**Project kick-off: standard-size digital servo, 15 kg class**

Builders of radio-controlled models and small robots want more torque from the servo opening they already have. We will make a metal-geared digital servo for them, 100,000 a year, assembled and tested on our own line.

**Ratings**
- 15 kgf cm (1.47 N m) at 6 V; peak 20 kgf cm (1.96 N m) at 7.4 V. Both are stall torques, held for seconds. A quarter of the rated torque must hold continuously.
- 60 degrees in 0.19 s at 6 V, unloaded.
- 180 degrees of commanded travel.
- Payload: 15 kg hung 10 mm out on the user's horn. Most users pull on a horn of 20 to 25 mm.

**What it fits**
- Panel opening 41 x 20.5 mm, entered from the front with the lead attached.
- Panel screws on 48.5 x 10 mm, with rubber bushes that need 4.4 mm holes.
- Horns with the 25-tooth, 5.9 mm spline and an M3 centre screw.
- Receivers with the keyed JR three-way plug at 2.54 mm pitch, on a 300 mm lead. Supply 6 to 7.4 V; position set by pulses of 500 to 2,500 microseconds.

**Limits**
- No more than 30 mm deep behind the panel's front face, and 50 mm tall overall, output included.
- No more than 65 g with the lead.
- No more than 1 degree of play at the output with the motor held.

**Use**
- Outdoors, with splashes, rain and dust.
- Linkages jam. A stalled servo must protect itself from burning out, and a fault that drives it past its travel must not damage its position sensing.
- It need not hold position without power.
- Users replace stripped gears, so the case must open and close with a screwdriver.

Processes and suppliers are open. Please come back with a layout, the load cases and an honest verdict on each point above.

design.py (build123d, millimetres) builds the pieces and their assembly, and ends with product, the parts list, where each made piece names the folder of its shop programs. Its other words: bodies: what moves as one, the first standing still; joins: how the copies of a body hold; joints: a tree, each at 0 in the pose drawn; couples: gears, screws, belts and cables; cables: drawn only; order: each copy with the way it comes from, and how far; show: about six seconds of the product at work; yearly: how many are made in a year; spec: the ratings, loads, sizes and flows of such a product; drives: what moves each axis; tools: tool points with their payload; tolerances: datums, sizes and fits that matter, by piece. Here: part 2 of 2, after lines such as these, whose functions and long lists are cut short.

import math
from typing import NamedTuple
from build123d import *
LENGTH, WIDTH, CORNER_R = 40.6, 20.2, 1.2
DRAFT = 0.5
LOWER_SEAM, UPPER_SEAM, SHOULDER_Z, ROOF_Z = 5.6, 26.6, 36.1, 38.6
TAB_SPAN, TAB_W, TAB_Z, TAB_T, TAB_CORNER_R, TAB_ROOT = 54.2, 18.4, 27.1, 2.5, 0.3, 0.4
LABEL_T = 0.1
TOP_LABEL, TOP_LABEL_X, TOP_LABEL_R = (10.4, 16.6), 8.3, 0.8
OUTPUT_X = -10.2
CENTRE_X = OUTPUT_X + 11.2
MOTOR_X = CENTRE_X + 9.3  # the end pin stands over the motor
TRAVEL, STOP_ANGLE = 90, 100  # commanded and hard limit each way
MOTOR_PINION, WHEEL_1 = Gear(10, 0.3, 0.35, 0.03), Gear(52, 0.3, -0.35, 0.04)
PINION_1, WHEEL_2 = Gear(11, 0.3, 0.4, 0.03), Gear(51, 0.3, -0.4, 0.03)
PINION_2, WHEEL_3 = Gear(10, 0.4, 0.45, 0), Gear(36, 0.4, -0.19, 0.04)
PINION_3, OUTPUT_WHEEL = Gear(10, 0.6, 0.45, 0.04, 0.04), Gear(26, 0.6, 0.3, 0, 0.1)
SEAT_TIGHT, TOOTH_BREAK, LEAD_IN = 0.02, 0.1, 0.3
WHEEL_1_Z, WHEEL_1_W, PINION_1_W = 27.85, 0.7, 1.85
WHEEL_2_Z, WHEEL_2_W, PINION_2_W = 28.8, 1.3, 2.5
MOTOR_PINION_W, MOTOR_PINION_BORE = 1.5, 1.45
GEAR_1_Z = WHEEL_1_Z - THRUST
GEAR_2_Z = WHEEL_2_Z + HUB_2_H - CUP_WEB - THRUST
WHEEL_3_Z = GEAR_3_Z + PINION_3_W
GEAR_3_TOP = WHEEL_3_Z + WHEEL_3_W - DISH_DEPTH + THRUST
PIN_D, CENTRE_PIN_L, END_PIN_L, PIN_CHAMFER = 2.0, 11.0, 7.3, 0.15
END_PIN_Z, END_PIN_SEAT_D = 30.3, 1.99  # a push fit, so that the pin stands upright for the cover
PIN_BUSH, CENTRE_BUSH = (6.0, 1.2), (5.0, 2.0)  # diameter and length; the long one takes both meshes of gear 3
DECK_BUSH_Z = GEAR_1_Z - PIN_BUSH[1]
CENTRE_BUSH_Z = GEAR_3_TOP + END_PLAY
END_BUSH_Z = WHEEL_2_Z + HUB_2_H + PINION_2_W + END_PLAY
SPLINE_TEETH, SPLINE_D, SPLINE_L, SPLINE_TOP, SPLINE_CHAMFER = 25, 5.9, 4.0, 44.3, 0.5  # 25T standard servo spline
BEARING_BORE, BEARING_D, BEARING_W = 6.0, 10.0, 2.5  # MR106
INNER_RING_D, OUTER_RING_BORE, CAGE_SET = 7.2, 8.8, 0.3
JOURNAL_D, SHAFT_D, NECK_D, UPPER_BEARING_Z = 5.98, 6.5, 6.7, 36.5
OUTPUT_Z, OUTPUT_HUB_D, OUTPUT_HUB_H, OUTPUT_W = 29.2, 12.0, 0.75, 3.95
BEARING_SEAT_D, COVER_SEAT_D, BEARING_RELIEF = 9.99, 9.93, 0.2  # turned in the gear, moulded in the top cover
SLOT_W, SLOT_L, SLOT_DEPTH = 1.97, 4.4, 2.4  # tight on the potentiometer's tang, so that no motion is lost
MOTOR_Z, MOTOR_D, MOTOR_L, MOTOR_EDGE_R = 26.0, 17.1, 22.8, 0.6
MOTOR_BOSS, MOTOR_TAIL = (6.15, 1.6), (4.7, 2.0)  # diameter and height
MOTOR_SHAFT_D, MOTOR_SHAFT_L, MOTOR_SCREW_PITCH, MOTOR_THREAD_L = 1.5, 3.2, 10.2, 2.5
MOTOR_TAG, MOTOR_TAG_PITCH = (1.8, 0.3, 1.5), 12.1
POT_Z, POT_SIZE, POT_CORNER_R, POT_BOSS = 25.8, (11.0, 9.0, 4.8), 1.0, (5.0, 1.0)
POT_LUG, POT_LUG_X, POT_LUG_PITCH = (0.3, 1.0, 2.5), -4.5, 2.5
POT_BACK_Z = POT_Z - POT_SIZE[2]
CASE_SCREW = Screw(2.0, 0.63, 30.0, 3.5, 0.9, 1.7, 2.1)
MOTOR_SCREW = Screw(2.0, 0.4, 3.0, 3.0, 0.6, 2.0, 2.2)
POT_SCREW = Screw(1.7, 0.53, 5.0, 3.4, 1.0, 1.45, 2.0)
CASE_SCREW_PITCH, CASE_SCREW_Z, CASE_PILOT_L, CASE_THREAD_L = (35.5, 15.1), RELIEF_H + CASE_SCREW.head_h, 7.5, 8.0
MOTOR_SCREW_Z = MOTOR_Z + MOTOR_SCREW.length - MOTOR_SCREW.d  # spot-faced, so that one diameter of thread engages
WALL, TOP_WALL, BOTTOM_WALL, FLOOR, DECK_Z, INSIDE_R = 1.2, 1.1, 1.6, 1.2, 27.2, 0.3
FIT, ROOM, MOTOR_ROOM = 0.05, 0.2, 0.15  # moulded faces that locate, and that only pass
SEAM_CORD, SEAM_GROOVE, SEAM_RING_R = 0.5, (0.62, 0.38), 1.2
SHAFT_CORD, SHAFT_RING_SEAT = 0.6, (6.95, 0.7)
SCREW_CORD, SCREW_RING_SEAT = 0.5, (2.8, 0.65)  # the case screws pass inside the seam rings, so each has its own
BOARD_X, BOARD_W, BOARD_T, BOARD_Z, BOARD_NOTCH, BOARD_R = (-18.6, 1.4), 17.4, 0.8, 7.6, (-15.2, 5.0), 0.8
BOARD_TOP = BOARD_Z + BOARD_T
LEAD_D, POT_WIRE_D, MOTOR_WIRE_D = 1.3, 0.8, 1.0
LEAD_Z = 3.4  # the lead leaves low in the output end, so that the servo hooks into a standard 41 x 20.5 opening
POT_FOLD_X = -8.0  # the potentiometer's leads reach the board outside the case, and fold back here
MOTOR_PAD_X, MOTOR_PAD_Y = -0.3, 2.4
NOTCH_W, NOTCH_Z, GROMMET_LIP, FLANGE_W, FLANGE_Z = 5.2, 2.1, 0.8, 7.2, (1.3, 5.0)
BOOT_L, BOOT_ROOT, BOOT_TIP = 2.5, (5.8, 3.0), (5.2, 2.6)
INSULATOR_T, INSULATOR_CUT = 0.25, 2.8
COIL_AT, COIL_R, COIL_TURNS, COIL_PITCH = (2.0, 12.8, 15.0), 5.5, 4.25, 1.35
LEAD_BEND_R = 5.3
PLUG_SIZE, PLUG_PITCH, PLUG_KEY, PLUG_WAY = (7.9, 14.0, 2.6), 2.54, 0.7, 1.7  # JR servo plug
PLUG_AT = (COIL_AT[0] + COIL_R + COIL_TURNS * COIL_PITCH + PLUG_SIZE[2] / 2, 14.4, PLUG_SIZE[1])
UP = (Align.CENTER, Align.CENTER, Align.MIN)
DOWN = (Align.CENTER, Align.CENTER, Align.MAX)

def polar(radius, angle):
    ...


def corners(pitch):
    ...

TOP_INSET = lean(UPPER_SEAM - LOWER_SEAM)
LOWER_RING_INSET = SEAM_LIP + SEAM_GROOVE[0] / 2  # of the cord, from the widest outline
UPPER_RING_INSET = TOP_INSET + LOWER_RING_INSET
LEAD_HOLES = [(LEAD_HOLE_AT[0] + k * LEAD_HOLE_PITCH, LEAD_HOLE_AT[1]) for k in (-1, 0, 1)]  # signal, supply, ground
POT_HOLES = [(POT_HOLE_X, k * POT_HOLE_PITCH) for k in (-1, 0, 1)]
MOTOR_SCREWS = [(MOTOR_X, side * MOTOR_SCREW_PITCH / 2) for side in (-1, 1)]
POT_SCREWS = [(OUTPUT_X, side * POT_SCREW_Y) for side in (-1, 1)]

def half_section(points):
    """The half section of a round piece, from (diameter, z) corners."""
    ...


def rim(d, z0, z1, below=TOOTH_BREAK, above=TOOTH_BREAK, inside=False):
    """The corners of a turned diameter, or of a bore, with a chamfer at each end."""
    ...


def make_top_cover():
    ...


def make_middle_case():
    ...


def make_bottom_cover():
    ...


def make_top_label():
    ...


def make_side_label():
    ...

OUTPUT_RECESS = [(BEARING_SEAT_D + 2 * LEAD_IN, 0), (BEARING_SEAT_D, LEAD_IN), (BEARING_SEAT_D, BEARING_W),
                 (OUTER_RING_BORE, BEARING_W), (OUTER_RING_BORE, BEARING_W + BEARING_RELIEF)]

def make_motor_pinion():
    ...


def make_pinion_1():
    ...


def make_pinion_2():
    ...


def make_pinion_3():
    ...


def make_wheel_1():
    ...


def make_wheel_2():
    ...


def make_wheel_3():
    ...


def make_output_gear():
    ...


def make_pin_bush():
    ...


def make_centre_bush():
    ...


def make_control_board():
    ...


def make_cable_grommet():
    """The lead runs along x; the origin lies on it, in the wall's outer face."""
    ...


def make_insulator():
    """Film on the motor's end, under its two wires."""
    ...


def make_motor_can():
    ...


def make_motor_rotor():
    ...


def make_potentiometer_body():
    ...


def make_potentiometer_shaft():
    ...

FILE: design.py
def make_bearing_inner():
    with BuildPart() as ring:
        Cylinder(INNER_RING_D / 2, BEARING_W, align=UP)
        Hole(BEARING_BORE / 2)
        chamfer(ring.edges().filter_by(GeomType.CIRCLE).group_by(SortBy.RADIUS)[0], TOOTH_BREAK)
    return ring.part


def make_bearing_outer():
    gap_d, top = INNER_RING_D + FIT, BEARING_W - CAGE_SET
    with BuildPart() as ring:
        revolve(half_section([(gap_d, CAGE_SET), (OUTER_RING_BORE, CAGE_SET), (OUTER_RING_BORE, 0), *rim(BEARING_D, 0, BEARING_W),
                              (OUTER_RING_BORE, BEARING_W), (OUTER_RING_BORE, top), (gap_d, top)]), Axis.Z)
    return ring.part


def make_pin(length):
    with BuildPart() as pin:
        Cylinder(PIN_D / 2, length, align=UP)
        chamfer(pin.edges().filter_by(GeomType.CIRCLE), PIN_CHAMFER)
    return pin.part


def make_screw(size):
    """A cross-recessed pan head screw; its head bears on z = 0."""
    with BuildPart() as screw:
        Cylinder(size.head_d / 2, size.head_h, align=UP)
        fillet(screw.edges().group_by(Axis.Z)[-1], size.head_h / 2)
        Cylinder(size.d / 2, size.length, align=DOWN)
        chamfer(screw.edges().group_by(Axis.Z)[0], size.pitch / 2)
        with BuildSketch(Plane.XZ.offset(-ROOM), Plane.YZ.offset(-ROOM)), Locations((0, size.head_h)):
            Trapezoid(size.d, size.d / 2, 55, rotation=180, align=(Align.CENTER, Align.MIN))
        extrude(amount=2 * ROOM, mode=Mode.SUBTRACT)
    return screw.part


def make_seam_ring(inset):
    """An O-ring as it lies in its groove."""
    with BuildPart() as ring:
        with BuildSketch(mode=Mode.PRIVATE) as track:
            RectangleRounded(LENGTH - 2 * inset, WIDTH - 2 * inset, SEAM_RING_R)
        path = track.sketch.wire()
        with BuildSketch(Plane(path @ 0, z_dir=path % 0)):
            Circle(SEAM_CORD / 2)
        sweep(path=path)
    return ring.part


def make_ring(shaft_d, seat_d, cord):
    """An O-ring between a shaft and its seat."""
    with BuildPart() as ring:
        Torus((shaft_d + seat_d) / 4, cord / 2)
    return ring.part


def make_plug():
    """The wires enter at y = 0; two bevels key it."""
    with BuildPart() as plug:
        Box(*PLUG_SIZE, align=(Align.CENTER, Align.MIN, Align.CENTER))
        chamfer(plug.edges().filter_by(Axis.Y).group_by(Axis.Z)[0], PLUG_KEY)
        with GridLocations(PLUG_PITCH, 0, 3, 1):
            Box(PLUG_WAY, 2 * PLUG_WAY, PLUG_WAY, mode=Mode.SUBTRACT)
            with Locations((0, PLUG_SIZE[1], 0)):
                Box(PLUG_WAY / 2, PLUG_SIZE[1], PLUG_WAY / 2, mode=Mode.SUBTRACT)
            with Locations((0, 0.6 * PLUG_SIZE[1], PLUG_SIZE[2] / 2)):
                Box(PLUG_WAY, 2 * PLUG_WAY, PLUG_KEY, mode=Mode.SUBTRACT)
    return plug.part


def meshed(angle, gear, mate, toward):
    """The mate's angle, for a gear at angle whose mate lies in the direction toward."""
    return (toward + 180 + 180 / mate.teeth - (angle - toward) * gear.teeth / mate.teeth) % 360


GEAR_3_ANGLE = meshed(0, OUTPUT_WHEEL, PINION_3, 0)
GEAR_2_ANGLE = meshed(GEAR_3_ANGLE, WHEEL_3, PINION_2, 0)
GEAR_1_ANGLE = meshed(GEAR_2_ANGLE, WHEEL_2, PINION_1, 180)
ROTOR_ANGLE = meshed(GEAR_1_ANGLE, WHEEL_1, MOTOR_PINION, 0)
FLIP = Rot(180, 0, 0)
SIDE_LABEL_Z = (LOWER_SEAM + UPPER_SEAM) / 2

if __name__ == "__main__":
    bush, inner_ring, outer_ring = make_pin_bush(), make_bearing_inner(), make_bearing_outer()
    case_screw, motor_screw, pot_screw = make_screw(CASE_SCREW), make_screw(MOTOR_SCREW), make_screw(POT_SCREW)
    shaft_ring, screw_ring = make_ring(JOURNAL_D, SHAFT_RING_SEAT[0], SHAFT_CORD), make_ring(CASE_SCREW.d, SCREW_RING_SEAT[0], SCREW_CORD)
    assembly = Compound(children=[
        Location() * make_middle_case(),  # Middle case-1
        Location() * make_top_cover(),  # Top cover-1
        Location() * make_bottom_cover(),  # Bottom cover-1
        Location((TOP_LABEL_X, 0, ROOF_Z - LABEL_T)) * make_top_label(),  # Top label-1
        Location((0, TOP_INSET / 2 - WIDTH / 2, SIDE_LABEL_Z), (90 - DRAFT, 0, 0)) * make_side_label(),  # Side label-1
        Location((OUTPUT_X, 0, OUTPUT_Z)) * make_output_gear(),  # Output gear-1
        *[Location((OUTPUT_X, 0, z)) * inner_ring for z in (OUTPUT_Z, UPPER_BEARING_Z)],  # Bearing inner ring
        *[Location((OUTPUT_X, 0, z)) * outer_ring for z in (OUTPUT_Z, UPPER_BEARING_Z)],  # Bearing outer ring
        Location((CENTRE_X, 0, WHEEL_3_Z), GEAR_3_ANGLE) * make_wheel_3(),  # Third wheel-1
        Location((CENTRE_X, 0, GEAR_3_TOP), GEAR_3_ANGLE) * FLIP * make_pinion_3(),  # Third pinion-1
        Location((MOTOR_X, 0, WHEEL_2_Z), GEAR_2_ANGLE) * make_wheel_2(),  # Second wheel-1
        Location((MOTOR_X, 0, GEAR_2_Z), GEAR_2_ANGLE) * make_pinion_2(),  # Second pinion-1
        Location((CENTRE_X, 0, WHEEL_1_Z), GEAR_1_ANGLE) * make_wheel_1(),  # First wheel-1
        Location((CENTRE_X, 0, GEAR_1_Z), GEAR_1_ANGLE) * make_pinion_1(),  # First pinion-1
        Location((MOTOR_X, 0, MOTOR_Z + MOTOR_SHAFT_L - MOTOR_PINION_W), ROTOR_ANGLE) * make_motor_pinion(),  # Motor pinion-1
        Location((CENTRE_X, 0, DECK_BUSH_Z)) * make_pin(CENTRE_PIN_L),  # Centre pin-1
        Location((MOTOR_X, 0, END_PIN_Z)) * make_pin(END_PIN_L),  # End pin-1
        Location((CENTRE_X, 0, GEAR_1_Z)) * FLIP * bush,  # Pin bush-1
        Location((MOTOR_X, 0, END_BUSH_Z)) * bush,  # Pin bush-2
        Location((CENTRE_X, 0, CENTRE_BUSH_Z)) * make_centre_bush(),  # Centre bush-1
        Location((MOTOR_X, 0, MOTOR_Z)) * make_motor_can(),  # Motor can-1
        Location((MOTOR_X, 0, MOTOR_Z)) * make_motor_rotor(),  # Motor rotor-1
        *[Location((x, y, MOTOR_SCREW_Z)) * motor_screw for x, y in MOTOR_SCREWS],  # Motor screw
        Location((MOTOR_X, 0, MOTOR_Z - MOTOR_L - INSULATOR_T)) * make_insulator(),  # Insulator-1
        Location((OUTPUT_X, 0, POT_Z)) * make_potentiometer_body(),  # Potentiometer body-1
        Location((OUTPUT_X, 0, POT_Z)) * make_potentiometer_shaft(),  # Potentiometer shaft-1
        *[Location((x, y, POT_BACK_Z)) * FLIP * pot_screw for x, y in POT_SCREWS],  # Potentiometer screw
        Location((0, 0, BOARD_Z)) * make_control_board(),  # Control board-1
        Location((-LENGTH / 2, 0, LEAD_Z)) * make_cable_grommet(),  # Cable grommet-1
        Location((0, 0, LOWER_SEAM + SEAM_GROOVE[1] / 2)) * make_seam_ring(LOWER_RING_INSET),  # Lower O-ring-1
        Location((0, 0, UPPER_SEAM + SEAM_GROOVE[1] / 2)) * make_seam_ring(UPPER_RING_INSET),  # Upper O-ring-1
        Location((OUTPUT_X, 0, UPPER_BEARING_Z + BEARING_W + SHAFT_RING_SEAT[1] / 2)) * shaft_ring,  # Shaft O-ring-1
        *[Location((x, y, CASE_SCREW_Z + SCREW_RING_SEAT[1] / 2)) * screw_ring for x, y in corners(CASE_SCREW_PITCH)],  # Screw O-ring
        *[Location((x, y, CASE_SCREW_Z)) * FLIP * case_screw for x, y in corners(CASE_SCREW_PITCH)],  # Case screw
        Location(PLUG_AT, (-90, 90, 0)) * make_plug(),  # Plug-1
    ])


def wire(d, colour, points):
    return {"d": d, "finish": f"{colour} plastic", "through": [["case", list(at), list(way)] for at, way in points]}


def lead_wire(k, colour):
    """From the board through the grommet, round the coil and into the plug; k is -1, 0 or 1 across the lead."""
    across, (x, y, z), boot_x = -k * LEAD_D, COIL_AT, -LENGTH / 2 - GROMMET_LIP - BOOT_L - ROOM
    bend_x, back_y = boot_x - LEAD_BEND_R + across, y + 4 * LEAD_D
    points = [((*LEAD_HOLES[k + 1], BOARD_Z), (0, 0, -1))]
    points += [((at, across, LEAD_Z), (-1, 0, 0)) for at in (BOTTOM_WALL + GROMMET_LIP + ROOM - LENGTH / 2, boot_x)]
    points += [((bend_x, at, LEAD_Z), (0, 1, 0)) for at in (LEAD_BEND_R, back_y - LEAD_BEND_R)]
    points.append(((boot_x, back_y - across, LEAD_Z), (1, 0, 0)))
    for eighth in range(round(8 * COIL_TURNS) - 1):
        cos, sin = polar(1, 90 - 45 * eighth)
        radius, lift = COIL_R + COIL_PITCH * eighth / 8, max(4 - eighth, 0) * LEAD_D
        points.append(((x + radius * cos, y + lift - across, z + radius * sin), (sin, -0.3 * bool(lift), -cos)))
    points.append(((PLUG_AT[0], PLUG_AT[1] + k * PLUG_PITCH, PLUG_AT[2]), (0, 0, -1)))
    return wire(LEAD_D, colour, points)


def pot_wire(k, colour):
    """From its lug, folded once in the room over the board, and down into its hole."""
    x, y, z = OUTPUT_X + POT_LUG_X, k * POT_LUG_PITCH, POT_BACK_Z - POT_LUG[2]
    (hole_x, hole_y), bend_r = POT_HOLES[k + 1], (z - BOARD_TOP) / 4
    points = [((x, y, z), (0, 0, -1))]
    points += [((at, y, z - bend_r), (1, 0, 0)) for at in (x + bend_r, POT_FOLD_X)]
    points.append(((POT_FOLD_X + bend_r, y, z - 2 * bend_r), (0, 0, -1)))
    points += [((*at, BOARD_TOP + bend_r), (-1, 0, 0)) for at in ((POT_FOLD_X, y), (hole_x + bend_r, hole_y))]
    points.append(((hole_x, hole_y, BOARD_TOP), (0, 0, -1)))
    return wire(POT_WIRE_D, colour, points)


def motor_wire(side, colour):
    """From its land under the board, down beside the can and under it to the tag."""
    tag = (MOTOR_X - MOTOR_TAG[0] / 2, side * MOTOR_TAG_PITCH / 2, MOTOR_Z - MOTOR_L - MOTOR_WIRE_D)
    pad = (MOTOR_PAD_X, side * MOTOR_PAD_Y, BOARD_Z - MOTOR_WIRE_D / 2)
    bend = (CENTRE_X, tag[1], (pad[2] + tag[2]) / 2)
    return wire(MOTOR_WIRE_D, colour, [(pad, (0, side, -0.1)), (bend, (0.7, side * 0.3, -1)), (tag, (1, 0, 0))])


def made(folder, material, finish, **more):
    return {"folder": folder, "material": material, "finish": finish, **more}


def bought(name, material, finish, grams, **more):
    return {"bought": name, "material": material, "finish": finish, "grams": grams, **more}


def thread(size, tapping=False, length=None):
    start = size.length - (length or size.length)
    return [{"male": True, "d": size.d, "pitch": -size.pitch if tapping else size.pitch, "from": [0, 0, -start], "to": [0, 0, -size.length]}]


def hinge(name, x, **more):
    return {"name": name, "type": "hinge", "on": "case", "moves": name, "at": [x, 0, DECK_Z], "axis": [0, 0, 1], **more}


def stage(follows, drive, pinion, wheel, between):
    return {"follows": follows, "drive": drive, "ratio": -wheel.teeth / pinion.teeth, "between": between}


def put(*copies, way=(0, 0, 1), travel=25):
    return {"put": list(copies), "from": list(way), "travel": travel}


def group(name, first, *steps):
    return {"group": name, "steps": [{"put": first}, *steps]}


def seat(x, z, size, position=None):
    """A round seat on the centre line, with its limits and the zone of its position."""
    return {"at": [x, 0, z], "size": list(size), **({"position": position} if position else {})}


def held(datums, *features):
    return {"general": "ISO 2768-mK", "datums": [list(at) for at in datums], "features": list(features)}


BELOW, MOULDED_ZONE, CASE_SIZE, COVER_SIZE = (0, 0, -1), 0.12, (-0.04, 0.04), (-0.06, 0.06)
RESIN, BRASS, STEEL, STAINLESS = "PA6-GF30", "brass C360", "alloy steel 42CrMo4", "stainless steel 17-4PH"
MOTOR = "brushed DC motor 17 x 23, 6 to 7.4 V, 12500 rpm at 6 V, stall 11.4 mN m at 2.7 A, knurled shaft 1.5"
POTENTIOMETER = "servo potentiometer 5k linear, 220 deg, flatted shaft 3, two ears, three leads"
BEARING = "ball bearing MR106, open, 6 x 10 x 2.5"
RATED_NM, PEAK_NM, SPEED = 1.47, 1.96, 315  # 15 and 20 kgf cm; 0.19 s per 60 degrees

product = {
    "name": "Digital servo 15 kg, standard size, metal gears",
    "yearly": 100000,
    "pieces": {
        "Top cover": made("top_cover", RESIN, "black plastic"),
        "Middle case": made("middle_case", RESIN, "black plastic"),
        "Bottom cover": made("bottom_cover", RESIN, "black plastic"),
        "Top label": made("top_label", "PET", "black plastic"),
        "Side label": made("side_label", "PET", "black plastic"),
        "Output gear": made("output_gear", STAINLESS, "steel"),
        "Third wheel": made("third_wheel", STEEL, "steel"),
        "Third pinion": made("third_pinion", STEEL, "steel"),
        "Second wheel": made("second_wheel", STEEL, "steel"),
        "Second pinion": made("second_pinion", STEEL, "steel"),
        "First wheel": made("first_wheel", BRASS, "brass"),
        "First pinion": made("first_pinion", STEEL, "steel"),
        "Motor pinion": made("motor_pinion", BRASS, "brass"),
        "Pin bush": made("pin_bush", BRASS, "brass"),
        "Centre bush": made("centre_bush", BRASS, "brass"),
        "Control board": made("control_board", "FR4", "green plastic"),
        "Cable grommet": made("cable_grommet", "rubber NBR", "black rubber"),
        "Insulator": made("insulator", "PET", "white plastic"),
        "Motor can": bought(MOTOR, "steel", "zinc steel", 12.5, threads=[
            {"male": False, "d": MOTOR_SCREW.d, "pitch": MOTOR_SCREW.pitch, "from": [0, y, 0], "to": [0, y, -MOTOR_THREAD_L]} for _, y in MOTOR_SCREWS]),
        "Motor rotor": bought(MOTOR, "steel", "copper", 5.5),
        "Potentiometer body": bought(POTENTIOMETER, "PBT-GF30", "#2d5f3f plastic", 0.9),
        "Potentiometer shaft": bought(POTENTIOMETER, "acetal (POM)", "white plastic", 0.2),
        "Bearing inner ring": bought(BEARING, "bearing steel 100Cr6", "steel", 0.22),
        "Bearing outer ring": bought(BEARING, "bearing steel 100Cr6", "steel", 0.43),
        "Centre pin": bought(f"hardened and ground pin 2 h6 x {CENTRE_PIN_L:g}", "hardened steel, 60 HRC", "ground steel", 0.27),
        "End pin": bought(f"hardened and ground pin 2 h6 x {END_PIN_L:g}", "hardened steel, 60 HRC", "ground steel", 0.17),
        "Case screw": bought("tapping screw 2 x 30, plain shank, low pan head, cross recess PH0", "steel", "black zinc steel", 0.65,
                             threads=thread(CASE_SCREW, True, CASE_THREAD_L)),
        "Motor screw": bought("precision screw M2 x 3, JCIS 10-70, cross recess PH0, thread lock patch", "steel", "zinc steel", 0.09, threads=thread(MOTOR_SCREW)),
        "Potentiometer screw": bought("tapping screw 1.7 x 5, pan head, cross recess PH0", "steel", "zinc steel", 0.13, threads=thread(POT_SCREW, True)),
        "Lower O-ring": bought("O-ring 34.5 x 0.5, NBR", "rubber NBR", "black rubber", 0.03),
        "Upper O-ring": bought("O-ring 34.5 x 0.5, NBR", "rubber NBR", "black rubber", 0.03),
        "Shaft O-ring": bought("O-ring 5.8 x 0.6, NBR", "rubber NBR", "black rubber", 0.01),
        "Screw O-ring": bought("O-ring 2 x 0.5, NBR", "rubber NBR", "black rubber", 0.01),
        "Plug": bought("DC supply and signal plug, JR pattern, 3 ways at 2.54, keyed, on a 300 mm lead of 22 AWG", "PA6", "black plastic", 0.5),
    },
    "bodies": {
        "case": ["Middle case-1"],
        "output": ["Output gear-1", "Bearing outer ring-1", "Bearing inner ring-2", "Potentiometer shaft-1"],
        "gear 3": ["Third wheel-1", "Third pinion-1"],
        "gear 2": ["Second wheel-1", "Second pinion-1"],
        "gear 1": ["First wheel-1", "First pinion-1"],
        "rotor": ["Motor rotor-1", "Motor pinion-1"],
    },
    # The toothed holes carry the torque by their form, and each wheel is shut in along its pin.
    "joins": [
        ["First pinion-1", "First wheel-1", "press"],
        ["Second pinion-1", "Second wheel-1", "press"],
        ["Third pinion-1", "Third wheel-1", "press"],
        ["Motor pinion-1", "Motor rotor-1", "press"],
        ["Bearing outer ring-1", "Output gear-1", "press"],
        ["Bearing outer ring-2", "Top cover-1", "press"],
        ["Pin bush-1", "Middle case-1", "press"],
        ["Pin bush-2", "Top cover-1", "press"],
        ["Centre bush-1", "Top cover-1", "press"],
        ["Potentiometer shaft-1", "Output gear-1", "press"],
        ["Top label-1", "Top cover-1", "glue"],
        ["Side label-1", "Middle case-1", "glue"],
        ["Insulator-1", "Motor can-1", "glue"],
    ],
    # The range is the controller's; the lug meets its posts 10 degrees further on each side.
    "joints": [
        hinge("output", OUTPUT_X, range=[-TRAVEL, TRAVEL]),
        hinge("gear 3", CENTRE_X),
        hinge("gear 2", MOTOR_X),
        hinge("gear 1", CENTRE_X),
        hinge("rotor", MOTOR_X),
    ],
    "couples": [
        stage("gear 3", "output", PINION_3, OUTPUT_WHEEL, ["Third pinion-1", "Output gear-1"]),
        stage("gear 2", "gear 3", PINION_2, WHEEL_3, ["Second pinion-1", "Third wheel-1"]),
        stage("gear 1", "gear 2", PINION_1, WHEEL_2, ["First pinion-1", "Second wheel-1"]),
        stage("rotor", "gear 1", MOTOR_PINION, WHEEL_1, ["Motor pinion-1", "First wheel-1"]),
    ],
    # Both ratings are stall torques, for seconds; about a quarter of them may last
    "drives": [{"joint": "output", "by": ["Motor can-1", "Motor rotor-1"], "rated": RATED_NM, "peak": PEAK_NM, "speed": SPEED, "brake": False}],
    # The 15 kg hang 10 mm out on the user's horn, not on the axis
    "tools": [{"on": "Output gear-1", "at": [OUTPUT_X, 0, SPLINE_TOP], "payload_kg": 15}],
    # Rails: 6 to 7.4 V from the receiver, 3.3 A at stall, by the red and brown wires to J1; 5 V, 6 mA, from U2 on the board.
    # Command: the orange wire to J1 and the controller U1. There is no stop input; the drive stops with its supply.
    # Motor: the bridge Q1 to Q4, laid out for 3.5 A, by two wires from the pads M1. Potentiometer: 5 V and U1's converter, by three wires from RV1.
    # Motor current: the shunt R15 under the bridge, 64 mV at stall, which the amplifier U3 raises to 1 V an ampere for U1's converter; U1 caps it, sums its square over time and cuts the drive before the winding overheats.
    # Thermistor: R5 on the board, read by U1; it gives the temperature in the case, from which that sum starts.
    "cables": [
        lead_wire(-1, "orange"), lead_wire(0, "red"), lead_wire(1, "brown"),
        pot_wire(-1, "black"), pot_wire(0, "white"), pot_wire(1, "red"),
        motor_wire(-1, "black"), motor_wire(1, "red"),
    ],
    # Teeth, pins and seals are greased before the top cover goes on; then the servo is turned over. Plug, lead, grommet and board go in as one harness.
    # The potentiometer's leads are soldered with the board outside the case, and fold in; the motor's go on the board's open side as it lies on its ledges
    "order": [
        {"put": ["Middle case-1"]},
        put("Pin bush-1"),
        group("gear 1", ["First wheel-1"], put("First pinion-1")),
        put("@gear 1", way=(0, -1, 0)),
        put("Centre pin-1"),
        group("motor", ["Motor can-1", "Motor rotor-1"], put("Motor pinion-1"), put("Insulator-1", way=BELOW)),
        put("@motor", way=BELOW, travel=35),
        put("Motor screw-1", "Motor screw-2"),
        put("Potentiometer body-1", "Potentiometer shaft-1", way=BELOW, travel=35),
        put("Potentiometer screw-1", "Potentiometer screw-2", way=BELOW),
        put("End pin-1"),
        group("gear 2", ["Second wheel-1"], put("Second pinion-1")),
        put("@gear 2"),
        group("output", ["Output gear-1"], put("Bearing outer ring-1", "Bearing inner ring-1", way=BELOW)),
        put("@output"),
        group("gear 3", ["Third wheel-1"], put("Third pinion-1", way=BELOW)),
        put("@gear 3"),
        group("top", ["Top cover-1"], put("Pin bush-2", "Centre bush-1", way=BELOW), put("Shaft O-ring-1", way=BELOW),
              put("Bearing outer ring-2", "Bearing inner ring-2", way=BELOW), put("Upper O-ring-1", way=BELOW)),
        put("@top"),
        put("Lower O-ring-1", way=BELOW),
        put("Control board-1", way=BELOW),
        put("Cable grommet-1", way=BELOW),
        group("bottom", ["Bottom cover-1"], put(*(f"Screw O-ring-{k}" for k in range(1, 5)), way=BELOW)),
        put("@bottom", way=BELOW),
        put("Case screw-1", "Case screw-2", "Case screw-3", "Case screw-4", way=BELOW, travel=35),
        put("Top label-1"),
        put("Side label-1", way=(0, -1, 0)),
        put("Plug-1"),
    ],
    "show": [
        {"move": {"output": TRAVEL}, "seconds": 1.2},
        {"move": {"output": -TRAVEL}, "seconds": 2.0},
        {"move": {"output": TRAVEL / 2}, "seconds": 1.4},
        {"move": {"output": -TRAVEL / 3}, "seconds": 0.8},
        {"move": {"output": 0}, "seconds": 0.6},
    ],
    # Every mesh has one gear on the centre pin, so its seat is the datum, and each centre distance keeps within half a zone, 0.06.
    # At the least of that the meshes still run in their backlash and the pins' play; at the most they overlap by 1.15 teeth.
    "tolerances": {
        "Middle case": held([(0, WIDTH / 2 - WALL / 2, UPPER_SEAM), (CENTRE_X, 0, DECK_BUSH_Z + PIN_BUSH[1] / 2)],
                            seat(CENTRE_X, DECK_BUSH_Z + PIN_BUSH[1] / 2, CASE_SIZE),
                            {**seat(OUTPUT_X, OUTPUT_Z + BEARING_W / 2, CASE_SIZE, MOULDED_ZONE), "d": JOURNAL_D},
                            seat(MOTOR_X, GEAR_2_Z - PIN_D / 2, CASE_SIZE, MOULDED_ZONE),
                            seat(MOTOR_X, MOTOR_Z + MOTOR_BOSS[1] / 2, CASE_SIZE, MOULDED_ZONE)),
        "Top cover": held([(0, WIDTH / 2 - TOP_INSET - ROOM / 2, UPPER_SEAM), (CENTRE_X, 0, CENTRE_BUSH_Z + CENTRE_BUSH[1] / 2)],
                          seat(CENTRE_X, CENTRE_BUSH_Z + CENTRE_BUSH[1] / 2, COVER_SIZE),
                          seat(OUTPUT_X, UPPER_BEARING_Z + BEARING_W / 2, COVER_SIZE, MOULDED_ZONE),
                          seat(MOTOR_X, END_BUSH_Z + PIN_BUSH[1] / 2, COVER_SIZE, MOULDED_ZONE)),
        "Output gear": held([((BEARING_SEAT_D + OUTER_RING_BORE) / 4, 0, BEARING_W), (0, 0, BEARING_W / 2)],
                            *({"at": [0, side * SLOT_W / 2, OUTPUT_RECESS[-1][1] + SLOT_DEPTH / 2], "place": 0.01} for side in (-1, 1))),
    },
    "spec": {"grams": 57, "volts": 7.4, "size": [TAB_SPAN, None, SPLINE_TOP], "mates": [["Output gear-1", "M3"]],
             "loads": [{"joint": "output", "newton_metres": PEAK_NM}]},
}
